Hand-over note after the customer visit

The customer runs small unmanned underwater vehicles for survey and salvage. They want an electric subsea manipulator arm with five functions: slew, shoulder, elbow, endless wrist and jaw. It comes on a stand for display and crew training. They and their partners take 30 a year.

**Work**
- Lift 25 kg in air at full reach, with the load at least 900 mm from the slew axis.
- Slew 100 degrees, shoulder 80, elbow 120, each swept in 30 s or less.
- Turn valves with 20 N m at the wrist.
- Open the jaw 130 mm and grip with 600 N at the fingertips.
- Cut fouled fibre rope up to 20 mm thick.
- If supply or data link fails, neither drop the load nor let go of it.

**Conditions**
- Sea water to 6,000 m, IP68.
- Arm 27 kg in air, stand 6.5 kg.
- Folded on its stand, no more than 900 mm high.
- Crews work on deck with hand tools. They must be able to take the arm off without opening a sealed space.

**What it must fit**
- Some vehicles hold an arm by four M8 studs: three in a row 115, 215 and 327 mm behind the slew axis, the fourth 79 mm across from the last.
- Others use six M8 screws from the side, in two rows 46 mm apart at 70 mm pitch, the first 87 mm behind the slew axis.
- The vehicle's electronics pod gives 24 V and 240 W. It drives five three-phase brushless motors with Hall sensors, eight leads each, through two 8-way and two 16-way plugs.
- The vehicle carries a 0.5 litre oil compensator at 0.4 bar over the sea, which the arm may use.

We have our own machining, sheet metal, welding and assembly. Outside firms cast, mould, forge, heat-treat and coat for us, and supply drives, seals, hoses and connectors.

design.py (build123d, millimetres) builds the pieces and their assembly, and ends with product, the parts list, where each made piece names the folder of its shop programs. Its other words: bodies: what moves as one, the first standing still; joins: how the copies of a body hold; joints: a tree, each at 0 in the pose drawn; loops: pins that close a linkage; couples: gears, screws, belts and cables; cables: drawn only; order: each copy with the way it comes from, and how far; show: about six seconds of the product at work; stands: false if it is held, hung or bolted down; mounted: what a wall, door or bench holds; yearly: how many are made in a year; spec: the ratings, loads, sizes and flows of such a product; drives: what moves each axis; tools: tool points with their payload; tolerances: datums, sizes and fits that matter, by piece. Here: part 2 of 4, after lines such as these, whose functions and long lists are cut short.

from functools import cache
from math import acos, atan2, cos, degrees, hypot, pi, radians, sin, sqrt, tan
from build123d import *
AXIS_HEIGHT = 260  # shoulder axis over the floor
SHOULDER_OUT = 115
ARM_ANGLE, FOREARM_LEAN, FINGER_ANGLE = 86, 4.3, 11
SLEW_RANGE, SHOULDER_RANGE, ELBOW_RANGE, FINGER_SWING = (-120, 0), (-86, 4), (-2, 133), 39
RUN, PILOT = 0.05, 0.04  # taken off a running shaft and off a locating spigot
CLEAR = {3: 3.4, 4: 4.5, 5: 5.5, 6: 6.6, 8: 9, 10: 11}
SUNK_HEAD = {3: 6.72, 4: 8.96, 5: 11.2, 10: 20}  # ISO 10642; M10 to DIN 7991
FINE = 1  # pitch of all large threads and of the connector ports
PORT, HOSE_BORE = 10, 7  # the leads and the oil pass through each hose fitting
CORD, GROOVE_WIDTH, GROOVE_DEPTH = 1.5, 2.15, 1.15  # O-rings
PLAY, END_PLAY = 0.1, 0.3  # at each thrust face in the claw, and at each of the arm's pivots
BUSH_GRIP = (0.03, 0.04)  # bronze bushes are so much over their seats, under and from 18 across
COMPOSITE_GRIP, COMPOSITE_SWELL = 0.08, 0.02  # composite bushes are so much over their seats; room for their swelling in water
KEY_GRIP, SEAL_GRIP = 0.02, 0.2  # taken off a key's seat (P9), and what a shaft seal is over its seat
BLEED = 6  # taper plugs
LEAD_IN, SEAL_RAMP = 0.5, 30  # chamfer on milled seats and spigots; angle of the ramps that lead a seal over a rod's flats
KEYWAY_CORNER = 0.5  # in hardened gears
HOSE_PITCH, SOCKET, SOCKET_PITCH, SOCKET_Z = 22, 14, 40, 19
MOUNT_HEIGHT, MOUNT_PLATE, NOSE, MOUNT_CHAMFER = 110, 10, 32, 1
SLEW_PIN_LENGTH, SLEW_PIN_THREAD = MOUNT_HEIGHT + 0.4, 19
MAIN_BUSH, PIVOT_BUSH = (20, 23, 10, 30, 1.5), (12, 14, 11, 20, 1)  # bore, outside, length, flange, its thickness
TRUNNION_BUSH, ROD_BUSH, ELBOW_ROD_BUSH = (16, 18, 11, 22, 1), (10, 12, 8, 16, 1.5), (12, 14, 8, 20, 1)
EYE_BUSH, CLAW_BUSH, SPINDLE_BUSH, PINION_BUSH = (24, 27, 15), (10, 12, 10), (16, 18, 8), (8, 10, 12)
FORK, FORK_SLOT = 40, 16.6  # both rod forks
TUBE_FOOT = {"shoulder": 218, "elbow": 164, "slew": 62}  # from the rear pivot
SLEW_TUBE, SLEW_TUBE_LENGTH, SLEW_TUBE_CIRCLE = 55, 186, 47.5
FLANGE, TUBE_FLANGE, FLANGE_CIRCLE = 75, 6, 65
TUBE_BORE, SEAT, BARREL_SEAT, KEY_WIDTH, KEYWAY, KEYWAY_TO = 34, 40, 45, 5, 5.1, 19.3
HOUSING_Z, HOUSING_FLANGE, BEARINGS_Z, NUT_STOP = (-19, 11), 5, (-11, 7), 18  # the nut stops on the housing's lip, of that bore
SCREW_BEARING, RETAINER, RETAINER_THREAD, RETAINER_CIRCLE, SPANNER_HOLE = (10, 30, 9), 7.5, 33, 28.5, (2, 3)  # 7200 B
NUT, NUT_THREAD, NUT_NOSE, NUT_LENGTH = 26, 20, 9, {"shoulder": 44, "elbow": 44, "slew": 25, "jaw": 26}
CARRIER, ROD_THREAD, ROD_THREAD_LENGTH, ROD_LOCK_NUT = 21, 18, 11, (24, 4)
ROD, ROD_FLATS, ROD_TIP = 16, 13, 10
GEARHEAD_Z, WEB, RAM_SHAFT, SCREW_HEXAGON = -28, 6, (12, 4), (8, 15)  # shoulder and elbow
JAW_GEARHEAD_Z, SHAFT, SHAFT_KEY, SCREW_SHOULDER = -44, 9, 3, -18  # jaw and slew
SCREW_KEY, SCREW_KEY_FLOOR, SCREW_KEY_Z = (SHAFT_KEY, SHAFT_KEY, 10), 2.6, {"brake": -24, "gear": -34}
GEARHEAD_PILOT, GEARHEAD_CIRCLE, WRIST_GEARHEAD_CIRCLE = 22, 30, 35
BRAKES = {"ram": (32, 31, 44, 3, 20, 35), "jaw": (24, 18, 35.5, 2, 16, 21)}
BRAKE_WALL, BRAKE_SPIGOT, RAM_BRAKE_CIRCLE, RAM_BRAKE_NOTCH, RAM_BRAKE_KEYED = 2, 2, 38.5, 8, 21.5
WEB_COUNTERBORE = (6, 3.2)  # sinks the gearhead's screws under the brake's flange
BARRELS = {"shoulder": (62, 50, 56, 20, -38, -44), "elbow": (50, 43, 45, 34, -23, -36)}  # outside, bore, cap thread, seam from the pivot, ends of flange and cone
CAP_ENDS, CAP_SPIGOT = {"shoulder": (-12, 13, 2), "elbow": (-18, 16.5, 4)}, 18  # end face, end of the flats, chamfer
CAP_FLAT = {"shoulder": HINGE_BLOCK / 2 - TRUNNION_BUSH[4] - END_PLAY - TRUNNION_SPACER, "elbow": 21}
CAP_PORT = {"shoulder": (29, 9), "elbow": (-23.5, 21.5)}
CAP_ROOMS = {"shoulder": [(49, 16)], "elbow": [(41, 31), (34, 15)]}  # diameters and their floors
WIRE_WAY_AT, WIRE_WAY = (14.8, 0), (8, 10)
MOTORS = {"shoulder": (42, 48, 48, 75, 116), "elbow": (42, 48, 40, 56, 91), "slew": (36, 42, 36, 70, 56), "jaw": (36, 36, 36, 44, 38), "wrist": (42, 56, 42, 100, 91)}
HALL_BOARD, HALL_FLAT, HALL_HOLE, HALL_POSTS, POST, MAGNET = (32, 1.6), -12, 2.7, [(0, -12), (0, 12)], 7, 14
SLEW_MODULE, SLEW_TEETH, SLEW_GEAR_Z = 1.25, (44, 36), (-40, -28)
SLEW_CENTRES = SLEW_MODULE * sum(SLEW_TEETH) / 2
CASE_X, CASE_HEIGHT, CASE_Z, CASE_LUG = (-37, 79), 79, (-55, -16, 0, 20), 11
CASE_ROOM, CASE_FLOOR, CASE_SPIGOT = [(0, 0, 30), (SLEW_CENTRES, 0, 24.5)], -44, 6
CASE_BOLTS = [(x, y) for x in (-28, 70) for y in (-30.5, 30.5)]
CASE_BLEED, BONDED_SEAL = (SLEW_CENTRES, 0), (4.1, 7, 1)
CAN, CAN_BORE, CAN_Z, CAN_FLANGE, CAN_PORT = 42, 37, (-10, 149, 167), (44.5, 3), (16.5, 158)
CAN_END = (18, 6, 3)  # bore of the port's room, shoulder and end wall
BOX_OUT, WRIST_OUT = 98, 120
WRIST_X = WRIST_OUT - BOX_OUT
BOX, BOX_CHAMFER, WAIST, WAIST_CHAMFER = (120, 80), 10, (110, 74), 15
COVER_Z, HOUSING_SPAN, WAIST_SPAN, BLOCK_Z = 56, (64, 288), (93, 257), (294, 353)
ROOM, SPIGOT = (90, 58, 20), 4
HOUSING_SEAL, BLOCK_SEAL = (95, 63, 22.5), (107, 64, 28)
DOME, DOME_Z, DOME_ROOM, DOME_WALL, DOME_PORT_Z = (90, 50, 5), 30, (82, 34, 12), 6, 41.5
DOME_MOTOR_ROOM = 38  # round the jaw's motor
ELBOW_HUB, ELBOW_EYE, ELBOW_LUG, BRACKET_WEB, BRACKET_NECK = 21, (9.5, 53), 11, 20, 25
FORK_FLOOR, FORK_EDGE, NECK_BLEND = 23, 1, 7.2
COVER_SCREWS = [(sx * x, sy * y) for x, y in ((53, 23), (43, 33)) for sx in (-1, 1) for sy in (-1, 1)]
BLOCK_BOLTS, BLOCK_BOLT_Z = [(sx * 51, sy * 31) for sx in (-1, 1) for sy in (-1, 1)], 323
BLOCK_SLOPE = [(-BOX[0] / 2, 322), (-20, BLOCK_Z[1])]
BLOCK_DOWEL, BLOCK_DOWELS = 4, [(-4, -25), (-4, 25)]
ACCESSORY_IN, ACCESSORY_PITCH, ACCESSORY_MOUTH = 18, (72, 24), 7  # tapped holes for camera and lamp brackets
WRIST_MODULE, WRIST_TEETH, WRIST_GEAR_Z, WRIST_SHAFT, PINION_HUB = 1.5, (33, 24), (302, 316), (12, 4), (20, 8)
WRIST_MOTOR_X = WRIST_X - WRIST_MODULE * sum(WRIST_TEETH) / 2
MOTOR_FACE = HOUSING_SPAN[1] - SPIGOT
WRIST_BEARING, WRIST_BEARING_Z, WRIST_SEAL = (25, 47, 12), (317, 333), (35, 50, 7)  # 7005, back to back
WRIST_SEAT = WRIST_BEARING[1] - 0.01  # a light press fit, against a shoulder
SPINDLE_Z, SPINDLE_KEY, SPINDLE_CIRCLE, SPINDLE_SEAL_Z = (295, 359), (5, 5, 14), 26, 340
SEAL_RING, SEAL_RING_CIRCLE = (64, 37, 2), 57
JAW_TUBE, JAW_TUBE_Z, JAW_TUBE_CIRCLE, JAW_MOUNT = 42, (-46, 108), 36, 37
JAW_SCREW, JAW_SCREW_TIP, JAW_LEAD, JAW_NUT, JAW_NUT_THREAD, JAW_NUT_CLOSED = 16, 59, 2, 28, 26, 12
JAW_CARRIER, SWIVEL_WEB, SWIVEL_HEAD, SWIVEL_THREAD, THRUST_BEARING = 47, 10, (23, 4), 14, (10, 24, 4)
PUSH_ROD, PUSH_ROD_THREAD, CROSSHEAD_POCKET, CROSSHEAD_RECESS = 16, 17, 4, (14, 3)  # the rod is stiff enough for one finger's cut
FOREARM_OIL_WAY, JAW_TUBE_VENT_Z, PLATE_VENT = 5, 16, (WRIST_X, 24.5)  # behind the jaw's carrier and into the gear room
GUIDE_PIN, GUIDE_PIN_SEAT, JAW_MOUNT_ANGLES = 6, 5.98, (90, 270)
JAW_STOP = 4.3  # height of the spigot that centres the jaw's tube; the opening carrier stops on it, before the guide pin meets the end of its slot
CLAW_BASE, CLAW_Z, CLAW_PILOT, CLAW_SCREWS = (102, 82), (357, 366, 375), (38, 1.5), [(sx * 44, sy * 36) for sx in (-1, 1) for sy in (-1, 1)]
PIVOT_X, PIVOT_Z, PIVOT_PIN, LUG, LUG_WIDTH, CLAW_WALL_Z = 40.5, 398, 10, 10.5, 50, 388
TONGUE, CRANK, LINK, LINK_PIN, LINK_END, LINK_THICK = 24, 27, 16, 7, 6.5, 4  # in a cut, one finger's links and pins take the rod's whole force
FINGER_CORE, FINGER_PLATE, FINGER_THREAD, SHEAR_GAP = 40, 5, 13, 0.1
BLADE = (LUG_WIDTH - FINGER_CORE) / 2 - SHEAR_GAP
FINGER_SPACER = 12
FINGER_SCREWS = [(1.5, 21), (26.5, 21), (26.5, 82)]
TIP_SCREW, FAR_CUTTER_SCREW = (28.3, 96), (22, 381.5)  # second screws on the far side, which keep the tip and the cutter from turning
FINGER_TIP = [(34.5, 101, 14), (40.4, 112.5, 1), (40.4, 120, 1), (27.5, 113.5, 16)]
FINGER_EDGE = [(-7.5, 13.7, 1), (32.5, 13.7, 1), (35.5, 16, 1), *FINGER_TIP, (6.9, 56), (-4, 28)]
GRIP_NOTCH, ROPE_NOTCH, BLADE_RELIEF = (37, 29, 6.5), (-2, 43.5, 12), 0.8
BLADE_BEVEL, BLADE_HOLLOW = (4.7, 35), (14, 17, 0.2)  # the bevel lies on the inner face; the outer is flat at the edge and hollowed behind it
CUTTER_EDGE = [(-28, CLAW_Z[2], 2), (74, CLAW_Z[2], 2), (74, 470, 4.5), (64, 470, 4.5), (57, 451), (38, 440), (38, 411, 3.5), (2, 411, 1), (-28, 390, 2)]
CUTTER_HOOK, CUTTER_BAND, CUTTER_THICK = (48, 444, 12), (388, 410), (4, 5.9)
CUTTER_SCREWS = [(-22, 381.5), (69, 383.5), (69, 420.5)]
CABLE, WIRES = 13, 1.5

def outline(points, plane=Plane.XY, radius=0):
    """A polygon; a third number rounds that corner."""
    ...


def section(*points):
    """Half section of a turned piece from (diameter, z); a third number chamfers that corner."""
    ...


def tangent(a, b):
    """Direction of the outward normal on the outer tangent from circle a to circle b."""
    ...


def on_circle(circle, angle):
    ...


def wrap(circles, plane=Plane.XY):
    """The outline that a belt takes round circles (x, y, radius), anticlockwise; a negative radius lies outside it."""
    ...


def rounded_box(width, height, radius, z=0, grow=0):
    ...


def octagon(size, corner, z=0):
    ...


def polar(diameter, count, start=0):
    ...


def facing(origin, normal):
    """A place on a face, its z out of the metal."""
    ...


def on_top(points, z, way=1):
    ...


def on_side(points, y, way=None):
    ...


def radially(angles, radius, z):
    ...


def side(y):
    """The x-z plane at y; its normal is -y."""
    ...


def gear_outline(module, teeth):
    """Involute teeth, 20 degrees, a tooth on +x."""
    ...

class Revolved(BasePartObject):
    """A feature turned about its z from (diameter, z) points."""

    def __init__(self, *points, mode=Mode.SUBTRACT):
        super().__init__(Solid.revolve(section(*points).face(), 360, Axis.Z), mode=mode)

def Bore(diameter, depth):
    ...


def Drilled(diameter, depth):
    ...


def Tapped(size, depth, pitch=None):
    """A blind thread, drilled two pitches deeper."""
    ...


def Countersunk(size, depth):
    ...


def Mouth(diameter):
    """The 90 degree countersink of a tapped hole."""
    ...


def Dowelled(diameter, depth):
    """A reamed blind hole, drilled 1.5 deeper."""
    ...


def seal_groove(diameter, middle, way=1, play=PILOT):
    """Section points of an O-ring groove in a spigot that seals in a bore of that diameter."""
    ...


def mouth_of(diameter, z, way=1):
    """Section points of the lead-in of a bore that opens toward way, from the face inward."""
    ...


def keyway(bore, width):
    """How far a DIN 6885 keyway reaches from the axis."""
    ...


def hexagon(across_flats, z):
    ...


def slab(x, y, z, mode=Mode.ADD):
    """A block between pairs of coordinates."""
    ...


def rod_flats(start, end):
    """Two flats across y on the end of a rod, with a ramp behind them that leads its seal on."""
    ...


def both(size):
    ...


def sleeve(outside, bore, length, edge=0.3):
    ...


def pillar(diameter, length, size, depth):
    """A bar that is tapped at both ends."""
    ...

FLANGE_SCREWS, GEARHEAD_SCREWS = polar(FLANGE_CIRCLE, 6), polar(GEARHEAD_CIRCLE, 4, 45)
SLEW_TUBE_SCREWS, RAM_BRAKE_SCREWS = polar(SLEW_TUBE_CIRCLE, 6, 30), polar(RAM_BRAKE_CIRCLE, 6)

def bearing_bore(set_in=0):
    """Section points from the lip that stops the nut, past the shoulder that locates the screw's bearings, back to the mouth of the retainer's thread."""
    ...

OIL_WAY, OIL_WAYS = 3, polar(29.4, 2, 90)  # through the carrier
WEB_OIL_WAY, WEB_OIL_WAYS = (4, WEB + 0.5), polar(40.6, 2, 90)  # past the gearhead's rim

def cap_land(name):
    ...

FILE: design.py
def barrel(name):
    outside, bore, thread, seam, flange_end, cone_end = BARRELS[name]
    rear, face, web, land = seam - TUBE_FOOT[name], -HOUSING_FLANGE, GEARHEAD_Z + WEB, cap_land(name)
    with BuildPart() as part:
        revolve(section((outside, rear, 0.3), (outside, cone_end), (FLANGE, flange_end), (FLANGE, face, 0.4), (BARREL_SEAT, face, 0.8), (BARREL_SEAT, web), (GEARHEAD_PILOT, web),
                        (GEARHEAD_PILOT, GEARHEAD_Z), (bore, GEARHEAD_Z), (bore, rear + CAP_SPIGOT + 2), (thread + 0.4, rear + CAP_SPIGOT + 2), (thread + 0.4, rear + CAP_SPIGOT - 0.5),
                        (thread, rear + CAP_SPIGOT - 0.5), (thread, rear + 7.5), (land, rear + 7.5), (land, rear, 0.5)), Axis.Z)
        with Locations(*on_top(FLANGE_SCREWS, face)):
            Tapped(5, 11)
        with Locations(*on_top(GEARHEAD_SCREWS, web)):
            Bore(CLEAR[3], WEB)
            Bore(*WEB_COUNTERBORE)
        with Locations(*on_top(RAM_BRAKE_SCREWS, web)):
            Bore(3, WEB)
        with Locations(*on_top(WEB_OIL_WAYS, web)):
            Drilled(*WEB_OIL_WAY)
    return part.part


def make_shoulder_barrel():
    return barrel("shoulder")


def make_elbow_barrel():
    return barrel("elbow")


CAP_SEAL = 3.5


def rear_cap(name, pivot_bore):
    """The pivot lies along y through the origin."""
    outside, _, thread, seam, *_ = BARRELS[name]
    land, end, rooms, (port_x, port_z), (rear, flat_end, edge) = cap_land(name), seam + CAP_SPIGOT, CAP_ROOMS[name], CAP_PORT[name], CAP_ENDS[name]
    way, floor = 1 if port_x > 0 else -1, rooms[-1][1]
    inside = [(d, z) for (d, bottom), top in zip(rooms, (end, rooms[0][1])) for z in (top, bottom)]
    with BuildPart() as part:
        revolve(section((0, rear), (outside, rear, edge), (outside, seam, 0.3), (land - PILOT, seam), *seal_groove(land, seam + CAP_SEAL), (land - PILOT, seam + 7, 0.4),
                        (thread - 1.4, seam + 7), (thread - 1.4, seam + 9), (thread, seam + 9, 0.5), (thread, end, 0.6), *inside, (0, floor)), Axis.Z)
        for y in (1, -1):
            slab(both(outside), (y * CAP_FLAT[name], y * outside), (rear, flat_end), Mode.SUBTRACT)
        slab((port_x, way * outside), both(outside), (rear, seam) if way > 0 else (port_z - 9, port_z + 9), Mode.SUBTRACT)
        with Locations(*on_side([(0, 0)], outside / 2)):
            Bore(pivot_bore, outside)
        with Locations(facing((port_x, 0, port_z), (way, 0, 0))):
            Tapped(PORT, PORT, FINE) if port_z < floor else Bore(PORT, PORT)
        if port_z < floor:
            with Locations(*on_top([WIRE_WAY_AT], floor)):
                Drilled(*WIRE_WAY)
    return part.part


def make_shoulder_cap():
    return rear_cap("shoulder", TRUNNION_BUSH[1])


def make_elbow_cap():
    return rear_cap("elbow", MAIN_BUSH[1])


# ================================================================ slew gear case
SLEW_GEARHEAD_SCREWS = [(SLEW_CENTRES + x, y) for x, y in GEARHEAD_SCREWS]
SLEW_OIL_WAYS = [(SLEW_CENTRES + x, y) for x, y in polar(33.8, 2, 90)]  # past the gearhead's rim
CASE_SEAL = 2  # the O-ring lies so far outside the gear room


def case_outline(z):
    return outline([(CASE_X[0], -CASE_HEIGHT / 2), (CASE_X[1], -CASE_HEIGHT / 2), (CASE_X[1], CASE_HEIGHT / 2), (CASE_X[0], CASE_HEIGHT / 2)], Plane.XY.offset(z), 3)


def case_room(z, grow=0):
    return wrap([(x, y, r + grow) for x, y, r in CASE_ROOM], Plane.XY.offset(z))


def make_gear_case():
    (rear, face, *_), pivot = CASE_Z, -TUBE_FOOT["slew"]
    with BuildPart() as part:
        extrude(case_outline(rear), face - rear)
        extrude(outline([(-18, rear), (-CASE_LUG, rear, 5.5), (-CASE_LUG, pivot - CASE_LUG, CASE_LUG), (CASE_LUG, pivot - CASE_LUG, CASE_LUG), (CASE_LUG, rear, 5.5), (18, rear),
                         (18, rear + 1), (-18, rear + 1)], Plane.XZ), CASE_HEIGHT / 2, both=True)
        extrude(case_room(face, CASE_SEAL + GROOVE_WIDTH / 2), -GROOVE_DEPTH, mode=Mode.SUBTRACT)
        extrude(case_room(face, CASE_SEAL - GROOVE_WIDTH / 2), -GROOVE_DEPTH)
        extrude(case_room(face), CASE_FLOOR - face, mode=Mode.SUBTRACT)
        with Locations(*CASE_BOLTS):
            Hole(CLEAR[6] / 2)
        with Locations(CASE_BLEED):
            Hole(BLEED / 2)
        with Locations(*on_side([(0, pivot)], CASE_HEIGHT / 2)):
            Bore(PIVOT_BUSH[1], CASE_HEIGHT)
    return part.part


def make_bearing_plate():
    rear, face = CASE_Z[1:3]
    with BuildPart() as part:
        extrude(case_outline(rear), face - rear)
        extrude(case_room(rear, -RUN), -CASE_SPIGOT)
        Revolved((0, face), *mouth_of(SEAT, face), (SEAT, HOUSING_Z[0]), (14, HOUSING_Z[0]), (14, rear - CASE_SPIGOT), (0, rear - CASE_SPIGOT))
        with Locations((SLEW_CENTRES, 0)):
            Revolved((0, face), *mouth_of(CAN, face), (CAN, CAN_Z[0] - 0.5), (CAN_BORE, CAN_Z[0] - 0.5), (CAN_BORE, rear), (GEARHEAD_PILOT, rear), (GEARHEAD_PILOT, rear - CASE_SPIGOT), (0, rear - CASE_SPIGOT))
        for points, size in ((CASE_BOLTS, 6), (SLEW_TUBE_SCREWS, 4), (SLEW_GEARHEAD_SCREWS, 3)):
            with Locations(*points):
                Hole(CLEAR[size] / 2)
        with Locations(*SLEW_OIL_WAYS):
            Hole(OIL_WAY / 2)
    return part.part


def make_front_plate():
    """Clamps the motor can's flange."""
    rear, face = CASE_Z[2:]
    with BuildPart() as part:
        extrude(case_outline(rear), face - rear)
        Hole(SLEW_TUBE / 2 + 0.2)
        with Locations(facing((SLEW_CENTRES, 0, rear), (0, 0, -1))):
            Bore(CAN + 0.2, face - rear)
            Bore(CAN_FLANGE[0] + 2, CAN_FLANGE[1])
        slab((0, SLEW_CENTRES), both(18), (rear, rear + CAN_FLANGE[1]), Mode.SUBTRACT)
        with Locations(*on_top(CASE_BOLTS, rear, -1)):
            Tapped(6, 13)
    return part.part


CAN_SEAL_Z = -5


def make_motor_can():
    (mouth, step, end), (flange, thick), (flat, port), (room, shoulder, wall) = CAN_Z, CAN_FLANGE, CAN_PORT, CAN_END
    with BuildPart() as part:
        revolve(section((CAN_BORE, mouth), (CAN - PILOT, mouth, 0.6), *seal_groove(CAN, CAN_SEAL_Z), (CAN - PILOT, 0), (flange, 0), (flange, thick), (CAN, thick), (CAN, step, 1),
                        (CAN_BORE, step), (CAN_BORE, end, 1), (0, end), (0, end - wall), (room, end - wall), (room, step - shoulder), (CAN_BORE, step - shoulder)), Axis.Z)
        slab(both(CAN), (flat, CAN), (step, end), Mode.SUBTRACT)
        with Locations(*on_side([(0, port)], flat)):
            Bore(PORT, PORT + 1)
    return part.part


def spur_gear(module, teeth, width, bore, key, hub=(0, 0)):
    rim, length = gear_outline(module, teeth), width + hub[1]
    with BuildPart() as part:
        extrude(rim, width)
        if length > width:
            Cylinder(hub[0] / 2, length, align=(Align.CENTER, Align.CENTER, Align.MIN))
        Revolved((0, 0), (bore + 0.6, 0), (bore, 0.3), (bore, length - 0.3), (bore + 0.6, length), (0, length))
        with BuildSketch():
            RectangleRounded(keyway(bore, key), key, KEYWAY_CORNER, align=(Align.MIN, Align.CENTER))
        extrude(amount=length, mode=Mode.SUBTRACT)
    return part.part


def make_slew_wheel():
    return spur_gear(SLEW_MODULE, SLEW_TEETH[0], SLEW_GEAR_Z[1] - SLEW_GEAR_Z[0], SHAFT, SHAFT_KEY)


def make_slew_pinion():
    return spur_gear(SLEW_MODULE, SLEW_TEETH[1], SLEW_GEAR_Z[1] - SLEW_GEAR_Z[0], SHAFT, SHAFT_KEY)


# ================================================================ forearm; x from the middle of the box
WRIST_GEARHEAD_SCREWS = [(WRIST_MOTOR_X + x, y) for x, y in polar(WRIST_GEARHEAD_CIRCLE, 4, 45)]
JAW_TUBE_SCREWS, SEAL_RING_SCREWS, SPINDLE_SCREWS = polar(JAW_TUBE_CIRCLE, 6, 30), polar(SEAL_RING_CIRCLE, 6), polar(SPINDLE_CIRCLE, 6, 30)
DOME_BLEED, WRIST_SEAL_Z = (28, DOME_PORT_Z), BLOCK_Z[1] - WRIST_SEAL[2]


def at_wrist(points):
    return [(WRIST_X + x, y) for x, y in points]


def face_groove(path, z, way):
    """The O-ring groove in an end face that looks toward way."""
    with BuildPart() as part:
        extrude(rounded_box(*path, z, GROOVE_WIDTH / 2), -way * GROOVE_DEPTH)
        extrude(rounded_box(*path, z, -GROOVE_WIDTH / 2), -way * GROOVE_DEPTH, mode=Mode.SUBTRACT)
    return part.part


def make_elbow_bracket():
    """Rear cover, wiring dome, web and fork in one."""
    face, elbow, eye = HOUSING_SPAN[0], (-BOX_OUT, 0, ELBOW_HUB), (ELBOW_EYE[0] - BOX_OUT, ELBOW_EYE[1], ELBOW_LUG)
    far_end, neck_end, lug = DOME[0] / 2 - DOME[2], 42 - BOX_OUT, eye[0] + 6
    with BuildPart() as part:
        extrude(octagon(BOX, BOX_CHAMFER, COVER_Z), face - COVER_Z)
        extrude(rounded_box(*ROOM, face, -RUN), SPIGOT)
        chamfer(part.faces().sort_by(Axis.Z)[-1].edges(), LEAD_IN)
        extrude(rounded_box(*DOME, DOME_Z), COVER_Z - DOME_Z)
        ridge = on_circle(elbow, tangent(elbow, (DOME[0] / 2, DOME_Z, 0)))
        extrude(outline([(ridge.X, ridge.Y), (DOME[0] / 2, DOME_Z), (far_end, COVER_Z), (lug, COVER_Z), elbow[:2]], Plane.XZ), BRACKET_WEB / 2, both=True)
        extrude(outline([(lug, 12), (neck_end, 12, 8), (neck_end, DOME_Z, 4.5), (0, DOME_Z), (0, face), (-BOX[0] / 2, face), (eye[0], eye[1] + ELBOW_LUG), eye[:2]], Plane.XZ), BRACKET_NECK / 2, both=True)
        near_end, flank = -DOME[0] / 2, DOME[1] / 2 - DOME[2]
        blend = [(near_end - 10, BRACKET_NECK / 2), (near_end, BRACKET_NECK / 2, NECK_BLEND), (near_end, flank), (0, flank)]
        extrude(outline(blend + [(x, -y, *r) for x, y, *r in blend[::-1]], Plane.XY.offset(DOME_Z)), COVER_Z - DOME_Z, dir=(0, 0, 1))
        extrude(wrap([elbow, eye], Plane.XZ), FORK / 2, both=True)
        chamfer([edge for y in both(FORK) for edge in part.edges().filter_by_position(Axis.Y, y - 0.01, y + 0.01) if edge.center().X < -BOX[0] / 2], FORK_EDGE)
        slab((-2 * BOX_OUT, FORK_FLOOR - BOX_OUT), both(FORK_SLOT), (-2 * ELBOW_HUB, face), Mode.SUBTRACT)
        with BuildSketch(Plane.XY.offset(DOME_Z + DOME_WALL)):
            RectangleRounded(*DOME_ROOM)
            with Locations((WRIST_X, 0)):
                Circle(DOME_MOTOR_ROOM / 2)
        extrude(amount=face, mode=Mode.SUBTRACT)
        for (x, z, _), diameter in ((elbow, MAIN_BUSH[1]), (eye, ELBOW_ROD_BUSH[1])):
            with Locations(*on_side([(x, z)], FORK / 2)):
                Bore(diameter, FORK)
        with Locations(*on_top(COVER_SCREWS, face)):
            Bore(CLEAR[5], face - COVER_Z)
        for point, diameter in (((0, DOME_PORT_Z), PORT), (DOME_BLEED, BLEED)):
            with Locations(*on_side([point], -DOME[1] / 2)):
                Bore(diameter, PORT)
    return part.part


def waist_faces():
    """Angle, distance from the axis and depth of each flat of the waist, and the length of its run-out."""
    corner = lambda size, cut: (sum(size) / 2 - cut) / sqrt(2)
    depth = corner(BOX, BOX_CHAMFER) - corner(WAIST, WAIST_CHAMFER)
    flats = [(90 * k, WAIST[k % 2] / 2, (BOX[k % 2] - WAIST[k % 2]) / 2) for k in range(4)]
    return [(*flat, flat[2]) for flat in flats] + [(45 + 90 * k, corner(WAIST, WAIST_CHAMFER), depth, depth * tan(radians(30))) for k in range(4)]


def make_forearm_housing():
    (rear, front), (start, end) = HOUSING_SPAN, WAIST_SPAN
    with BuildPart() as part:
        extrude(octagon(BOX, BOX_CHAMFER, rear), front - rear)
        for angle, floor, depth, run_out in waist_faces():
            cut = [(floor, start), (floor + 2 * depth, start - 2 * run_out), (floor + 2 * depth, end + 2 * run_out), (floor, end)]
            extrude(outline(cut, Plane.XZ.rotated((0, 0, angle))), BOX[0], both=True, mode=Mode.SUBTRACT)
        extrude(rounded_box(*ROOM, rear), front - rear, mode=Mode.SUBTRACT)
        for z, way, screws in ((rear, -1, COVER_SCREWS), (front, 1, BLOCK_BOLTS)):
            add(face_groove(HOUSING_SEAL, z, way), mode=Mode.SUBTRACT)
            with Locations(*on_top(screws, z, way)):
                Tapped(5, 14)
            for turn in (1, -1):
                level = z - way * ACCESSORY_IN
                with Locations(*on_side([(x, level) for x in both(ACCESSORY_PITCH[0])], turn * BOX[1] / 2), *[facing((turn * BOX[0] / 2, y, level), (turn, 0, 0)) for y in both(ACCESSORY_PITCH[1])]):
                    Tapped(5, 7)
                    Mouth(ACCESSORY_MOUTH)
    return part.part


def make_motor_plate():
    rear, front = HOUSING_SPAN[1], BLOCK_Z[0]
    with BuildPart() as part:
        extrude(octagon(BOX, BOX_CHAMFER, rear), front - rear)
        extrude(rounded_box(*ROOM, rear, -RUN), -SPIGOT)
        chamfer(part.faces().sort_by(Axis.Z)[0].edges(), LEAD_IN)
        with Locations((WRIST_X, 0, MOTOR_FACE)):
            Cylinder(SCREW_BEARING[1] / 2 - RUN / 2, 2 * JAW_STOP)
        chamfer(part.faces().sort_by(Axis.Z)[0].edges(), LEAD_IN)
        for points, diameter in (([(WRIST_X, 0)], THRUST_BEARING[1] + 1), ([(WRIST_MOTOR_X, 0)], GEARHEAD_PILOT), (WRIST_GEARHEAD_SCREWS, CLEAR[4]), (BLOCK_BOLTS, CLEAR[5]), (at_wrist(JAW_TUBE_SCREWS), CLEAR[3]),
                                 ([PLATE_VENT], FOREARM_OIL_WAY)):
            with Locations(*on_top(points, front)):
                Bore(diameter, front - MOTOR_FACE + JAW_STOP)
        with Locations(*on_top(at_wrist(JAW_TUBE_SCREWS), front)):
            Bore(6.5, 4)
        with Locations(*on_top(BLOCK_DOWELS, front)):
            Dowelled(BLOCK_DOWEL, 5.5)
    return part.part


def make_wrist_block():
    (rear, front), (first, second), outer, width = BLOCK_Z, WRIST_BEARING_Z, WRIST_SEAT, WRIST_BEARING[2]
    with BuildPart() as part:
        extrude(octagon(BOX, BOX_CHAMFER, rear), front - rear)
        extrude(outline([*BLOCK_SLOPE, (BLOCK_SLOPE[0][0], front)], Plane.XZ), BOX[1], both=True, mode=Mode.SUBTRACT)
        with BuildSketch(Plane.XY.offset(BLOCK_BOLT_Z)):
            for x, y in BLOCK_BOLTS:
                SlotCenterPoint((x + 10 * x / abs(x), y + 10 * y / abs(y)), (x, y), 10.4)
        extrude(amount=front - BLOCK_BOLT_Z, mode=Mode.SUBTRACT)
        for x, diameter in ((WRIST_X, 56), (WRIST_MOTOR_X, 44)):
            with Locations(*on_top([(x, 0)], rear, -1)):
                Bore(diameter, first - rear)
        with Locations((WRIST_X, 0)):
            Revolved((0, first), *mouth_of(outer, first, -1), (outer, first + width), (40, first + width), (40, second), (outer, second), *mouth_of(outer, WRIST_SEAL_Z)[::-1],
                     (WRIST_SEAL[1], WRIST_SEAL_Z), *mouth_of(WRIST_SEAL[1], front)[::-1], (0, front))
        with Locations(*on_top([(WRIST_MOTOR_X, 0)], first, -1)):
            Dowelled(PINION_BUSH[1], PINION_BUSH[2] + 0.5)
        add(face_groove(BLOCK_SEAL, rear, -1), mode=Mode.SUBTRACT)
        with Locations(*on_top(BLOCK_BOLTS, BLOCK_BOLT_Z)):
            Bore(CLEAR[5], BLOCK_BOLT_Z - rear)
        with Locations(*on_top(BLOCK_DOWELS, rear, -1)):
            Dowelled(BLOCK_DOWEL, 8)
        with Locations(*on_top(at_wrist(SEAL_RING_SCREWS), front)):
            Tapped(3, 7.5)
    return part.part


def make_seal_ring():
    outside, bore, thick = SEAL_RING
    with BuildPart() as part:
        with BuildSketch():
            Circle(outside / 2)
            Circle(bore / 2, mode=Mode.SUBTRACT)
            with Locations(*SEAL_RING_SCREWS):
                Circle(CLEAR[3] / 2, mode=Mode.SUBTRACT)
        extrude(amount=thick)
    return part.part


SPINDLE_BORE, SEAL_LAND = PUSH_ROD + 0.2, WRIST_SEAL[0] - PILOT / 2  # the land is plunge-ground, free of lead
SPINDLE_KEY_Z, SPINDLE_KEY_FLOOR = (WRIST_GEAR_Z[0] + WRIST_BEARING_Z[0]) / 2, 9.5


def make_spindle():
    (rear, nose), (journal, _, width), (_, bush, bush_length) = SPINDLE_Z, WRIST_BEARING, SPINDLE_BUSH
    shoulder, thread_end, land, bore, groove = WRIST_BEARING_Z[1] + width, WRIST_GEAR_Z[0] - 1, SEAL_LAND, SPINDLE_BORE, PUSH_ROD - RUN + 2 * GROOVE_DEPTH
    with BuildPart() as part:
        revolve(section((bush, rear, 0.3), (journal, rear, 0.6), (journal, thread_end, 0.5), (journal - 1.4, thread_end), (journal - 1.4, thread_end + 2), (journal, thread_end + 2, 0.5),
                        (journal, shoulder), (31, shoulder), (31, shoulder + 0.7), (land, shoulder + 0.7, 0.6), (land, nose, 0.6), (bush, nose, 0.3), (bush, nose - bush_length), (bore, nose - bush_length),
                        (bore, SPINDLE_SEAL_Z + GROOVE_WIDTH / 2), (groove, SPINDLE_SEAL_Z + GROOVE_WIDTH / 2), (groove, SPINDLE_SEAL_Z - GROOVE_WIDTH / 2), (bore, SPINDLE_SEAL_Z - GROOVE_WIDTH / 2),
                        (bore, rear + bush_length), (bush, rear + bush_length)), Axis.Z)
        with BuildSketch(Plane.YZ.offset(SPINDLE_KEY_FLOOR)):
            with Locations((0, SPINDLE_KEY_Z)):
                SlotOverall(SPINDLE_KEY[2], SPINDLE_KEY[0] - KEY_GRIP, rotation=90)
        extrude(amount=SPINDLE_KEY[1], mode=Mode.SUBTRACT)
        with Locations(*on_top(SPINDLE_SCREWS, nose)):
            Tapped(5, 9)
    return part.part


def make_bearing_spacer():
    """Faced at assembly to the width of the block's shoulder, which sets the bearings' preload."""
    return sleeve(31, WRIST_BEARING[0] + 0.1, WRIST_BEARING_Z[1] - WRIST_BEARING_Z[0] - WRIST_BEARING[2])


def make_wrist_wheel():
    return spur_gear(WRIST_MODULE, WRIST_TEETH[0], WRIST_GEAR_Z[1] - WRIST_GEAR_Z[0], WRIST_BEARING[0], SPINDLE_KEY[0], (31, WRIST_BEARING_Z[0] - WRIST_GEAR_Z[1]))


def make_wrist_pinion():
    width = WRIST_GEAR_Z[1] - WRIST_GEAR_Z[0]
    with BuildPart() as part:
        add(spur_gear(WRIST_MODULE, WRIST_TEETH[1], width, *WRIST_SHAFT, PINION_HUB))
        fillet(part.edges().filter_by(GeomType.CIRCLE).filter_by_position(Axis.Z, width - 0.01, width + 0.01).sort_by(SortBy.RADIUS)[0], 2 * KEYWAY_CORNER)
    return part.part


# ================================================================ jaw drive
def crosshead_z(angle):
    """Where the crosshead's pins stand when the fingers are open by that angle."""
    return PIVOT_Z + CRANK * sin(radians(angle)) - sqrt(LINK**2 - (CRANK * (1 - cos(radians(angle)))) ** 2)


JAW_OPEN, JAW_STROKE = crosshead_z(FINGER_ANGLE) - crosshead_z(0), crosshead_z(FINGER_SWING) - crosshead_z(0)
JAW_FOOT = MOTOR_FACE - JAW_TUBE_Z[1]
SWIVEL_Z, GUIDE_PIN_Z = JAW_CARRIER - SWIVEL_WEB, JAW_CARRIER - SWIVEL_WEB / 2
CARRIER_CLOSED = JAW_NUT_CLOSED + NUT_LENGTH["jaw"]
GUIDE_CLOSED = CARRIER_CLOSED + GUIDE_PIN_Z
SWIVEL_NECK = SWIVEL_WEB + 2 * THRUST_BEARING[2] + PLAY
PUSH_ROD_Z = GUIDE_PIN_Z + SWIVEL_NECK / 2
PUSH_ROD_LENGTH = crosshead_z(0) - LINK_END + CROSSHEAD_POCKET - (JAW_FOOT + CARRIER_CLOSED + PUSH_ROD_Z)
JAW_MOUNT_Z = JAW_GEARHEAD_Z + WEB / 2

def make_jaw_tube():
    (rear, front), bore, web = JAW_TUBE_Z, SCREW_BEARING[1], JAW_GEARHEAD_Z + WEB
    with BuildPart() as part:
        revolve(section((JAW_TUBE, rear, 0.3), (JAW_TUBE, front, 0.3), (bore, front, 0.5), (bore, HOUSING_Z[1]), *bearing_bore(), (JAW_MOUNT - 1, HOUSING_Z[0]), (JAW_MOUNT - 1, web),
                        (JAW_MOUNT, web), (JAW_MOUNT, rear, 0.4)), Axis.Z)
        with BuildSketch(Plane.YZ):
            with Locations((0, GUIDE_CLOSED + JAW_STROKE / 2)):
                SlotCenterToCenter(JAW_STROKE + 3, GUIDE_PIN + 0.1, rotation=90)
        extrude(amount=JAW_TUBE, mode=Mode.SUBTRACT)
        with Locations(*on_top(JAW_TUBE_SCREWS, front)):
            Tapped(3, 8)
        with Locations(*radially(JAW_MOUNT_ANGLES, JAW_TUBE / 2, JAW_MOUNT_Z)):
            Countersunk(3, 4)
        with Locations(*radially((180,), JAW_TUBE / 2, JAW_TUBE_VENT_Z)):
            Bore(FOREARM_OIL_WAY, JAW_TUBE / 4)
    return part.part


def make_jaw_motor_mount():
    with BuildPart() as part:
        add(sleeve(JAW_MOUNT - PILOT, GEARHEAD_PILOT, WEB))
        with Locations(*GEARHEAD_SCREWS):
            Hole(CLEAR[3] / 2)
        with Locations(*radially(JAW_MOUNT_ANGLES, JAW_MOUNT / 2, WEB / 2)):
            Bore(3, 9)
    return part.part


def make_jaw_carrier():
    """The push rod's neck turns in its web, between two thrust bearings."""
    outside, room, neck = SCREW_BEARING[1] - 2 * RUN, THRUST_BEARING[1] + 0.5, THRUST_BEARING[0] + 0.1
    with BuildPart() as part:
        revolve(section((JAW_NUT_THREAD, 0), (outside, 0, 0.6), (outside, JAW_CARRIER, 0.6), (neck, JAW_CARRIER, 0.5), (neck, SWIVEL_Z), (room, SWIVEL_Z), (room, NUT_NOSE + 1),
                        (JAW_NUT_THREAD + 0.4, NUT_NOSE + 1), (JAW_NUT_THREAD + 0.4, NUT_NOSE - 1), (JAW_NUT_THREAD, NUT_NOSE - 1)), Axis.Z)
        with Locations(*radially((0,), SCREW_BEARING[1] / 2, GUIDE_PIN_Z)):
            Bore(GUIDE_PIN_SEAT, 12)
    return part.part


def make_swivel_washer():
    return sleeve(SWIVEL_HEAD[0], CLEAR[6], SWIVEL_HEAD[1])


def make_push_rod():
    """Its collar's underside is z = 0. The flats key it in the crosshead, and hold it while either screw is tightened."""
    d, neck, (collar, thick) = PUSH_ROD - RUN, THRUST_BEARING[0] - RUN, SWIVEL_HEAD
    with BuildPart() as part:
        revolve(section((0, -SWIVEL_NECK), (neck, -SWIVEL_NECK, 0.3), (neck, 0), (collar, 0, 0.3), (collar, thick, 0.3), (d, thick), (d, PUSH_ROD_LENGTH, 0.6), (0, PUSH_ROD_LENGTH)), Axis.Z)
        rod_flats(PUSH_ROD_LENGTH - CROSSHEAD_POCKET - 1, PUSH_ROD_LENGTH)
        with Locations((0, 0, PUSH_ROD_LENGTH)):
            Tapped(8, PUSH_ROD_THREAD)
        with Locations(facing((0, 0, -SWIVEL_NECK), (0, 0, -1))):
            Tapped(6, SWIVEL_THREAD)
    return part.part


# ================================================================ claw
CROSSHEAD_PINS = [(x, 0) for x in both(2 * (PIVOT_X - CRANK))]
PIVOTS = [(x, PIVOT_Z) for x in both(2 * PIVOT_X)]
LINK_IN = TONGUE / 2 + 2 * PLAY


def make_claw_flange():
    (rear, front, _), (pilot, height) = CLAW_Z, CLAW_PILOT
    with BuildPart() as part:
        extrude(rounded_box(*CLAW_BASE, 2, rear), front - rear)
        Revolved((0, front), (pilot - RUN, front), (pilot - RUN, front + height), (0, front + height), mode=Mode.ADD)
        with Locations(facing((0, 0, rear), (0, 0, -1))):
            Bore(WRIST_SEAL[0], SPINDLE_Z[1] - rear)
        for points, diameter in (([(0, 0)], PUSH_ROD + 1), (SPINDLE_SCREWS, CLEAR[5]), (CLAW_SCREWS, 5)):
            with Locations(*on_top(points, front + height)):
                Bore(diameter, front + height - rear)
    return part.part


def make_claw_body():
    _, rear, base = CLAW_Z
    with BuildPart() as part:
        extrude(rounded_box(*CLAW_BASE, 2, rear), base - rear)
        slab(both(2 * PIVOT_X), both(LUG_WIDTH), (base, CLAW_WALL_Z))
        for x, z in PIVOTS:
            extrude(outline([(x - LUG, base), (x + LUG, base), (x + LUG, z + LUG, LUG), (x - LUG, z + LUG, LUG)], Plane.XZ), LUG_WIDTH / 2, both=True)
        slab(both(2 * CLAW_BASE[0]), both(2 * LINK_IN), (base, PIVOT_Z + LUG), Mode.SUBTRACT)
        extrude(rounded_box(54, 38, 5.5, base), CLAW_WALL_Z - base, mode=Mode.SUBTRACT)
        for points, diameter in (([(0, 0)], CLAW_PILOT[0]), (CLAW_SCREWS, CLEAR[5])):
            with Locations(*on_top(points, base)):
                Bore(diameter, base - rear)
        with Locations(*on_side(PIVOTS, LUG_WIDTH / 2)):
            Bore(PIVOT_PIN, LUG_WIDTH)
        with Locations(*on_side([CUTTER_SCREWS[0], FAR_CUTTER_SCREW], LUG_WIDTH / 2)):
            Bore(5, LUG_WIDTH)
    return part.part


@cache
def make_finger_carrier():
    top = FINGER_EDGE[0][1]
    with BuildPart() as part:
        extrude(wrap([(0, 0, LUG - 0.5), (CRANK, 0, 7), (32, top, 0), (32, 22, 0), (28.5, 27, 0), (-3.5, 27, 0), (-7, top, 0)], Plane.XZ), FINGER_CORE / 2, both=True)
        for way in (1, -1):
            slab((-2 * LUG, 2 * CRANK), (way * TONGUE / 2, way * FINGER_CORE), (-2 * LUG, top), Mode.SUBTRACT)
        for points, diameter in (([(0, 0)], CLAW_BUSH[1]), ([(CRANK, 0)], LINK_PIN)):
            with Locations(*on_side(points, FINGER_CORE / 2)):
                Bore(diameter, FINGER_CORE)
        for y in both(FINGER_CORE):
            with Locations(*on_side(FINGER_SCREWS[:2], y)):
                Tapped(5, FINGER_THREAD)
    return part.part


def finger_plate(way, blade=False):
    """The inner face lies at y = 0, the outer toward way. A blade's outer face is ground flat, and its back notch is bevelled from inside, so that the edge runs next to the hook."""
    outer, (notch_x, notch_z, notch) = way * (BLADE if blade else FINGER_PLATE), ROPE_NOTCH
    with BuildPart() as part:
        extrude(outline(FINGER_EDGE, Plane.XZ), outer, dir=(0, 1, 0))
        for x, z, radius in (GRIP_NOTCH, ROPE_NOTCH):
            with Locations(*on_side([(x, z)], outer)):
                Bore(2 * radius, FINGER_PLATE)
        with Locations(*on_side(FINGER_SCREWS + [TIP_SCREW] * (blade and way > 0), outer)):
            Countersunk(5, FINGER_PLATE)
        if blade:
            (depth, angle), (land, rim, hollow) = BLADE_BEVEL, BLADE_HOLLOW
            with Locations(*on_side([(notch_x, notch_z)], 0, -way)):
                Revolved((0, 0), (2 * (notch + depth / tan(radians(angle))), 0), (2 * notch, -depth), (0, -depth))
            with Locations(*on_side([(notch_x, notch_z)], outer)):
                Revolved((2 * land, 0), (2 * rim, 0), (2 * rim, -hollow), (2 * land, -hollow))
            relief = [(notch_x - 5, notch_z + 21, 0), (notch_x + 21, notch_z + 21, 21), (notch_x + 21, 32), (notch_x + 28, 32), (notch_x + 28, notch_z + 28, 28), (notch_x - 5, notch_z + 28)]
            extrude(outline([(*p[:2], 3.2) if p[1] == 32 else p for p in relief], side(outer)), -way * BLADE_RELIEF, dir=(0, 1, 0), mode=Mode.SUBTRACT)
    return part.part


def make_finger_plate():
    return finger_plate(1)


def make_far_finger_plate():
    return finger_plate(-1)


def make_blade_plate():
    return finger_plate(-1, blade=True)


def make_far_blade_plate():
    return finger_plate(1, blade=True)


def make_finger_spacer():
    return pillar(FINGER_SPACER, FINGER_CORE, 5, FINGER_THREAD)


def make_finger_tip():
    """Fills the right finger between its plates."""
    with BuildPart() as part:
        extrude(outline([(16, 76, 2), (34.5, 76, 2), *FINGER_TIP], Plane.XZ), FINGER_CORE / 2, both=True)
        for y in both(FINGER_CORE):
            with Locations(*on_side(FINGER_SCREWS[2:] + [TIP_SCREW] * (y > 0), y)):
                Tapped(5, FINGER_THREAD)
    return part.part


def make_crosshead():
    with BuildPart() as part:
        extrude(wrap([(x, z, LINK_END) for x, z in CROSSHEAD_PINS], Plane.XZ), TONGUE / 2, both=True)
        with Locations(*on_side(CROSSHEAD_PINS, TONGUE / 2)):
            Bore(LINK_PIN, TONGUE)
        with Locations(facing((0, 0, -LINK_END), (0, 0, -1))):
            Bore(CLEAR[8], 2 * LINK_END)
        extrude(rounded_box(PUSH_ROD + 1, ROD_FLATS + PLAY, 3.5, -LINK_END), CROSSHEAD_POCKET, mode=Mode.SUBTRACT)
        with Locations((0, 0, LINK_END)):
            Bore(*CROSSHEAD_RECESS)
    return part.part


@cache
def make_jaw_link():
    with BuildPart() as part:
        extrude(wrap([(0, 0, LINK_END), (LINK, 0, LINK_END)]), LINK_THICK)
        with Locations((0, 0), (LINK, 0)):
            Hole(LINK_PIN / 2)
    return part.part


def clip_pin(d, span, groove, width):
    """A pin with a DIN 6799 groove outside each end of its span."""
    a = span / 2
    half = [(d, a), (groove, a), (groove, a + width), (d, a + width), (d, a + width + 1.4, 0.5), (0, a + width + 1.4)]
    with BuildPart() as part:
        revolve(section(*[(p[0], -p[1], *p[2:]) for p in half[::-1]], *half), Axis.Z)
    return part.part


FINGER_PIN_SPAN, LINK_PIN_SPAN = LUG_WIDTH + 2 * PLAY, 2 * (LINK_IN + LINK_THICK + PLAY)
CLIP_PINS = {"Finger pin": (PIVOT_PIN - RUN, FINGER_PIN_SPAN, 8, 1.1), "Link pin": (LINK_PIN - RUN, LINK_PIN_SPAN, 5, 0.8)}


@cache
def make_finger_pin():
    return clip_pin(*CLIP_PINS["Finger pin"])


@cache
def make_link_pin():
    return clip_pin(*CLIP_PINS["Link pin"])


def cutter_plate(way):
    """The hook that a rope is sheared against as the right finger opens; the inner face lies at y = 0."""
    (thin, thick), (start, end) = CUTTER_THICK, CUTTER_BAND
    with BuildPart() as part:
        extrude(outline(CUTTER_EDGE, Plane.XZ), way * thick, dir=(0, 1, 0))
        for span in ((CLAW_Z[0], start), (end, 2 * end)):
            slab(both(200), (way * thin, way * thick), span, Mode.SUBTRACT)
        for points, diameter in (([CUTTER_HOOK[:2]], 2 * CUTTER_HOOK[2]), ([(PIVOT_X, PIVOT_Z), (PIVOT_X - CRANK, PIVOT_Z)], 18), (CUTTER_SCREWS + [FAR_CUTTER_SCREW] * (way < 0), CLEAR[5])):
            with Locations(*on_side(points, way * thick)):
                Bore(diameter, thick)
    return part.part


def make_near_cutter_plate():
    return cutter_plate(1)


def make_far_cutter_plate():
    return cutter_plate(-1)


def make_cutter_bar():
    (x, first), (_, last) = CUTTER_SCREWS[1:]
    with BuildPart() as part:
        extrude(outline([(x - 5, CLAW_Z[2] + 1), (x + 5, CLAW_Z[2] + 1), (x + 5, last + 5), (x - 5, last + 5)], Plane.XZ, 2), LUG_WIDTH / 2, both=True)
        for y in both(LUG_WIDTH):
            with Locations(*on_side(CUTTER_SCREWS[1:], y)):
                Tapped(5, 8)
    return part.part


@cache
def make_hall_board():
    """Three Hall latches that face the motor's sensor magnet"""
    with BuildPart() as part:
        with BuildSketch():
            Circle(HALL_BOARD[0] / 2)
            with Locations(*HALL_POSTS):
                Circle(HALL_HOLE / 2, mode=Mode.SUBTRACT)
            with Locations((HALL_FLAT, 0)):
                Rectangle(HALL_BOARD[0], HALL_BOARD[0], align=(Align.MAX, Align.CENTER), mode=Mode.SUBTRACT)
        extrude(amount=HALL_BOARD[1])
    return part.part


# ================================================================ bought parts
@cache
def screw(kind, size, length):
    """Bears at z = 0, shank toward -z: "cap" ISO 4762, "sunk" ISO 10642, "button" ISO 7380, "hex" ISO 4017, "set" ISO 4026."""
    key = {2.5: 2, 3: 2.5, 4: 3, 5: 4, 6: 5, 8: 6, 10: 8}[size]
    cap = {2.5: 4.5, 3: 5.5, 4: 7, 5: 8.5, 6: 10, 8: 13, 10: 16}[size]
    if kind == "cap":
        top, head = size, [(size, 0), (cap, 0), (cap, size, size / 10)]
    elif kind == "sunk":
        top, key, head = 0, {3: 2, 4: 2.5, 5: 3, 10: 6}[size], [(size, (size - SUNK_HEAD[size]) / 2), (SUNK_HEAD[size], 0)]
    elif kind == "button":
        dome, key = {3: (5.7, 2), 10: (17.5, 6)}[size]
        top, head = 0.55 * size, [(size, 0), (dome, 0), (dome, 0.08 * size), (0.9 * dome, 0.22 * size), (0.7 * dome, 0.41 * size), (0.45 * dome, 0.55 * size)]
    else:
        top, key, head = 0, size / 2, [(size, 0)]
    with BuildPart() as part:
        revolve(section((0, -length), (size, -length, min(0.12 * size, 0.6)), *head, (0, top)), Axis.Z)
        if kind == "hex":
            extrude(hexagon(cap, 0), 2 * size / 3)
        else:
            extrude(hexagon(key, top), -0.4 * size, mode=Mode.SUBTRACT)
    return part.part


@cache
def nut(size, height, insert=0):
    flats = {8: 13, 10: 16, ROD_THREAD: ROD_LOCK_NUT[0]}[size]
    edge = min(flats * 0.08, height / 3)
    with BuildPart() as part:
        extrude(hexagon(flats, 0), height)
        revolve(section((0, 0), (flats * 1.16, 0, edge), (flats * 1.16, height, edge), (0, height)), Axis.Z, mode=Mode.INTERSECT)
        if insert:
            revolve(section((0, height), (0.94 * flats, height), (0.8 * flats, height + insert), (0, height + insert)), Axis.Z)
        Hole(size / 2)
    return part.part


@cache
def ring(bore, outside, length):
    with BuildPart() as part:
        revolve(section((bore, 0), (outside, 0), (outside, length), (bore, length)), Axis.Z)
    return part.part


@cache
def dowel(diameter, length):
    with BuildPart() as part:
        revolve(section((0, 0), (diameter, 0, 0.5), (diameter, length, 0.5), (0, length)), Axis.Z)
    return part.part


@cache
def plain_bush(bore, outside, length, flange=0, thick=0):
    """Pressed in toward -z from a face at z = 0."""
    collar = [(outside, 0), (flange, 0), (flange, thick)] if flange else [(outside, 0)]
    with BuildPart() as part:
        revolve(section((bore, -length), (outside, -length, 0.4), *collar, (bore, thick, 0.3)), Axis.Z)
    return part.part


def bronze_bush(bore, outside, length):
    grip = BUSH_GRIP[outside >= 18]
    return plain_bush(bore + grip, outside + grip, length)


def composite_bush(bore, outside, *rest):
    """Runs wet, and parts the stainless pin from the aluminium round it."""
    return plain_bush(bore + COMPOSITE_GRIP + COMPOSITE_SWELL, outside + COMPOSITE_GRIP, *rest)


@cache
def e_clip(groove, outside, thick):
    with BuildPart() as part:
        add(ring(groove, outside, thick))
        extrude(outline([(0, -0.42 * groove), (outside, -0.55 * groove), (outside, 0.55 * groove), (0, 0.42 * groove)]), thick, mode=Mode.SUBTRACT)
    return part.part


def key_part(width, height, length):
    """DIN 6885 A; it lies along z, its underside at x = 0."""
    with BuildPart() as part:
        with BuildSketch(Plane.YZ):
            SlotOverall(length, width, rotation=90)
        extrude(amount=height)
    return part.part


@cache
def o_ring(bore):
    with BuildPart() as part:
        Torus((bore + CORD) / 2, CORD / 2)
    return part.part


def face_seal(face):
    """An O-ring laid along the outline of that face."""
    path = face.face().outer_wire()
    with BuildPart() as part:
        with BuildSketch(Plane(origin=path @ 0, z_dir=path % 0)):
            Circle(CORD / 2)
        sweep(path=path)
    return part.part


def bearing_rings(bore, outside, width):
    """The inner ring with its row of balls, drawn as one, and the outer ring with its track"""
    split = bore + 0.32 * (outside - bore)
    rings = []
    for sizes, ball, mode in (((bore, split), width / 4, Mode.ADD), ((split + 2, outside), width / 4 + 2 * PLAY, Mode.SUBTRACT)):
        with BuildPart() as part:
            add(ring(*sizes, width))
            with Locations((0, 0, width / 2)):
                Torus(split / 2 + 1, ball, mode=mode)
        rings.append(part.part)
    return rings


def lock_nut():
    """Slotted bearing nut, M25 x 1."""
    with BuildPart() as part:
        revolve(section((25, 0), (38, 0, 0.5), (38, 5), (32, 7), (25, 7)), Axis.Z)
        with PolarLocations(19, 4):
            Box(4, 5, 14, mode=Mode.SUBTRACT)
    return part.part


def screw_shoulder(end):
    """Where a ball screw's drive end begins; it is thin enough for the lock nut to pass."""
    return SLEW_GEAR_Z[1] if end == "gear" else SCREW_SHOULDER


def ball_screw(diameter, tip, end):
    """The maker's ends: a collar, the bearing seat, M10 x 0.75 from there to the shoulder, and a hexagon or a keyed end for a brake's hub or a gear."""
    front, (flats, length), shoulder = BEARINGS_Z[1], SCREW_HEXAGON, screw_shoulder(end)
    last = {"gear": SLEW_GEAR_Z[0], "brake": -30, "hexagon": shoulder - length}[end]
    tail = [(6, last), (6, last - 0.75), (SHAFT, last - 0.75), (SHAFT, last - 3, 0.5), (0, last - 3)] if end == "gear" else [(0, last)]
    collar = [(diameter, front + 3.5), (16, front + 3.5)] * (diameter < 16)
    with BuildPart() as part:
        revolve(section((0, tip), (diameter, tip, 1), *collar, (16, front), (10, front), (10, shoulder), (SHAFT, shoulder), (SHAFT, last), *tail), Axis.Z)
        if end == "hexagon":
            with BuildSketch(Plane.XY.offset(last)):
                Circle(SHAFT)
                RegularPolygon((flats - RUN) / 2, 6, major_radius=False, mode=Mode.SUBTRACT)
            extrude(amount=length, mode=Mode.SUBTRACT)
        else:
            with Locations((SCREW_KEY_FLOOR, 0, SCREW_KEY_Z[end])):
                add(key_part(SHAFT_KEY - KEY_GRIP, *SCREW_KEY[1:]), mode=Mode.SUBTRACT)
    return part.part


@cache
def ball_nut(diameter, outside, nose, length):
    """Its shoulder is z = 0, and its threaded nose points to +z."""
    with BuildPart() as part:
        revolve(section((diameter + 0.1, -length), (outside, -length, 0.5), (outside, 0), (nose, 0), (nose, NUT_NOSE, 0.6), (diameter + 0.1, NUT_NOSE)), Axis.Z)
    return part.part


@cache
def brake_drum(kind):
    """The fixed part of a no-back. Its flange is screwed down on z = 0 and its spigot enters the gearhead's pilot bore; the ram's flange is notched for the oil"""
    drum, length, flange, thick, hub, _ = BRAKES[kind]
    bore, room, spigot = hub + 2 * RUN, drum - 2 * BRAKE_WALL, GEARHEAD_PILOT - PILOT
    with BuildPart() as part:
        revolve(section((bore, -BRAKE_SPIGOT), (spigot, -BRAKE_SPIGOT, LEAD_IN), (spigot, 0), (flange, 0, 0.3), (flange, thick), (drum, thick), (drum, length, 1), (bore, length),
                        (bore, length - thick), (room, length - thick), (room, thick), (bore, thick)), Axis.Z)
        with Locations(*(RAM_BRAKE_SCREWS if kind == "ram" else GEARHEAD_SCREWS)):
            Hole(CLEAR[3] / 2)
        if kind == "ram":
            with Locations(*polar(flange, len(RAM_BRAKE_SCREWS), 90)):
                Hole(RAM_BRAKE_NOTCH / 2)
    return part.part


@cache
def brake_hubs(kind):
    """The gearhead's hub draws a wrap spring off the drum and takes the screw's hub along; a load on the screw's hub spreads the spring and locks it, either way round.
    Both shafts slide in their hubs, so that neither brake nor gearhead takes thrust. The two hubs and the spring are drawn as one"""
    drum, length, _, thick, hub, hub_length = BRAKES[kind]
    spring, rear, front = drum - 2 * (BRAKE_WALL + PLAY), -BRAKE_SPIGOT, hub_length - BRAKE_SPIGOT
    start, end = thick + PLAY, length - thick - PLAY
    (bore, key), keyed = (RAM_SHAFT, rear + RAM_BRAKE_KEYED) if kind == "ram" else ((SHAFT, SHAFT_KEY), front)
    outlet = [(SCREW_HEXAGON[0], front, 1), (SCREW_HEXAGON[0], keyed), (bore, keyed)] if kind == "ram" else [(bore, front, LEAD_IN)]
    with BuildPart() as part:
        revolve(section((bore, rear, LEAD_IN), (hub, rear, 0.3), (hub, start), (spring, start), (spring, end), (hub, end), (hub, front, 0.3), *outlet), Axis.Z)
        slab((0, keyway(bore, key)), both(key), (rear, keyed), Mode.SUBTRACT)
        if kind == "ram":
            extrude(hexagon(SCREW_HEXAGON[0], keyed), front - keyed, mode=Mode.SUBTRACT)
    return part.part


def gearhead_screws(name):
    return (polar(WRIST_GEARHEAD_CIRCLE, 4, 45), 4) if name == "wrist" else (GEARHEAD_SCREWS, 3)


def output_sizes(name):
    """Collar and shaft diameters, where the keyed length starts and ends, and the key's width."""
    if name == "wrist":
        return 15, WRIST_SHAFT[0], WRIST_GEAR_Z[0] - PINION_HUB[1] - MOTOR_FACE + 0.7, WRIST_GEAR_Z[1] - MOTOR_FACE + 0.7, WRIST_SHAFT[1]
    if name == "slew":
        return 12, SHAFT, CASE_Z[1] - SLEW_GEAR_Z[1], CASE_Z[1] - SLEW_GEAR_Z[0], SHAFT_KEY
    if name == "jaw":
        return 12, SHAFT, 2.2, 13, SHAFT_KEY
    return 15, RAM_SHAFT[0], 2.2, 24.2, RAM_SHAFT[1]


def gearhead(name):
    """Ring gear housing; its face is z = 0 and its shaft points to +z."""
    (d, length, *_), (holes, size), collar = MOTORS[name], gearhead_screws(name), output_sizes(name)[0] + 0.1
    with BuildPart() as part:
        revolve(section((collar, 2), (GEARHEAD_PILOT - PILOT, 2, 0.3), (GEARHEAD_PILOT - PILOT, 0), (d, 0, 0.5), (d, -length, 0.5), (6, -length), (6, 3 - length), (d - 7, 3 - length), (d - 7, -11), (collar, -11)), Axis.Z)
        with Locations(*on_top(holes, 0)):
            Bore(size, 8)
    return part.part


def gearhead_output(name):
    """Planet stages and keyed output shaft."""
    (d, length, *_), (collar, shaft, start, end, key) = MOTORS[name], output_sizes(name)
    tail = {"wrist": [(PINION_BUSH[0] - RUN, end), (PINION_BUSH[0] - RUN, end + 11, 0.8), (0, end + 11)],
            "slew": [(6, end), (6, end + 0.75), (shaft, end + 0.75), (shaft, end + 3, 0.5), (0, end + 3)]}.get(name, [(0, end)])
    with BuildPart() as part:
        revolve(section((0, 10 - length), (7, 10 - length), (7, 3.5 - length), (d - 8, 3.5 - length), (d - 8, -11.1), (collar, -11.1), (collar, start), (shaft, start), (shaft, end), *tail), Axis.Z)
        slab((0, keyway(shaft, key) - 0.4), both(key), (start + 1, end - 1))
    return part.part


def stator(name):
    """Motor case and winding, with two posts for the Hall board."""
    _, front, d, length, _ = MOTORS[name]
    rear = -front - length
    with BuildPart() as part:
        revolve(section((5.1, -front), (d, -front, 0.5), (d, rear, 0.5), (5.1, rear), (5.1, rear + 6), (d / 2 + 1, rear + 6), (d / 2 + 1, -front - 6), (5.1, -front - 6)), Axis.Z)
        with Locations(*on_top(HALL_POSTS, rear - POST, -1)):
            Revolved((2.5, 0), (5, 0), (5, -POST), (2.5, -POST), mode=Mode.ADD)
    return part.part


def rotor(name):
    """Magnets on the shaft, the sun pinion at its front and the eight-pole sensor magnet at its rear."""
    _, front, d, length, _ = MOTORS[name]
    rear = -front - length
    with BuildPart() as part:
        revolve(section((0, 9.5 - front), (5, 9.5 - front), (5, -front - 6.1), (d / 2, -front - 6.1), (d / 2, rear + 6.1), (5, rear + 6.1), (5, rear - 1), (MAGNET, rear - 1), (MAGNET, rear - 3.5), (0, rear - 3.5)), Axis.Z)
    return part.part


PLUG, PLUG_STEM, SOCKET_STEM = 22, 6.5, 10
HOSE_ELBOW, HOSE_ELBOW_NOSE = (27, 22, 23), 10  # M10 x 1 studs to DIN 3852
BEND_KNEE, BEND_ANGLE, BEND_AIM = 10, 45, 35  # the elbow ram's fitting is aimed back at the knuckle, and so far round to the far side
BEND_TAIL = Pos(0, 0, BEND_KNEE) * Rot(0, BEND_ANGLE, 0)


@cache
def hose_fitting(bore):
    """An open fitting with a swivel tail and ferrule for the hose; it seats on z = 0."""
    with BuildPart() as part:
        revolve(section((0, -PLUG_STEM), (PORT, -PLUG_STEM, 0.5), (PORT, 0), (15, 0), (15, 17), (CABLE + 1, PLUG), (0, PLUG)), Axis.Z)
        extrude(hexagon(15, 0), 4)
        Hole(bore / 2)
    return part.part


@cache
def bulkhead_connector():
    """Seals the manifold's oil in; the pod's lead plugs onto it. It seats on z = 0."""
    with BuildPart() as part:
        revolve(section((0, -SOCKET_STEM), (SOCKET, -SOCKET_STEM, 0.5), (SOCKET, 0), (18, 0), (18, PLUG, 1), (0, PLUG)), Axis.Z)
        extrude(hexagon(19, 0), 6)
    return part.part


@cache
def hose_elbow():
    """An open elbow on a swivel stud, so that it can be aimed; the hose leaves toward +x."""
    (length, width, height), nose = HOSE_ELBOW, HOSE_ELBOW_NOSE
    with BuildPart() as part:
        extrude(wrap([(nose, -width / 2, 0), (nose, width / 2, 0), (nose - length + width / 2, 0, width / 2)]), height)
        fillet(part.faces().sort_by(Axis.Z)[-1].edges(), 3)
        revolve(section((0, -PLUG_STEM), (PORT, -PLUG_STEM, 0.5), (PORT, 0), (0, 0)), Axis.Z)
        with Locations(facing((0, 0, -PLUG_STEM), (0, 0, -1))):
            Bore(HOSE_BORE, PLUG_STEM + height / 2 + 4)
        with Locations(facing((nose, 0, height / 2), (1, 0, 0))):
            Bore(HOSE_BORE - 0.2, nose)
        extrude(hexagon(6, height), -4, mode=Mode.SUBTRACT)
    return part.part


def hose_bend():
    """An open 45 degree fitting on a swivel stud, so that it can be aimed; it seats on z = 0, and its tail leans toward +x."""
    with BuildPart() as part:
        revolve(section((0, -PLUG_STEM), (PORT, -PLUG_STEM, 0.5), (PORT, 0), (14, 0), (14, BEND_KNEE), (0, BEND_KNEE)), Axis.Z)
        extrude(hexagon(15, 0), 4)
        with Locations(BEND_TAIL):
            Sphere(8)
            Revolved((0, 0), (15, 0), (15, 17), (CABLE + 1, PLUG), (0, PLUG), mode=Mode.ADD)
        with Locations(facing((0, 0, -PLUG_STEM), (0, 0, -1))):
            Bore(HOSE_BORE, PLUG_STEM + BEND_KNEE)
        with Locations(BEND_TAIL):
            Sphere(HOSE_BORE / 2 + 0.5, mode=Mode.SUBTRACT)
        with Locations(BEND_TAIL * Pos(0, 0, PLUG)):
            Bore(HOSE_BORE, PLUG)
    return part.part


# ================================================================ where the links stand
def point(frame, x=0, y=0, z=0):
    return [round(v, 4) for v in (frame * Pos(x, y, z)).position]


def toward(frame, x=0, y=0, z=0):
    return [round(v, 6) for v in ((frame * Pos(x, y, z)).position - frame.position).normalized()]


def between(start, end, pin):
    """An actuator's frame: z from its pivot to its rod eye, y along the pins."""
    axis = (Vector(end) - Vector(start)).normalized()
    return Location(Plane(origin=start, x_dir=Vector(pin).cross(axis), z_dir=axis))


FLIP = Rot(180, 0, 0)
MOUNT = Pos(0, 0, AXIS_HEIGHT)
UPRIGHT = MOUNT * Rot(90, 0, 0)
SLEW_PIN_END = MOUNT * Pos(0, 0, MOUNT_HEIGHT / 2 - SLEW_PIN_LENGTH) * FLIP
ARM = UPRIGHT * Pos(SHOULDER_OUT, 0) * Rot(0, 0, ARM_ANGLE)
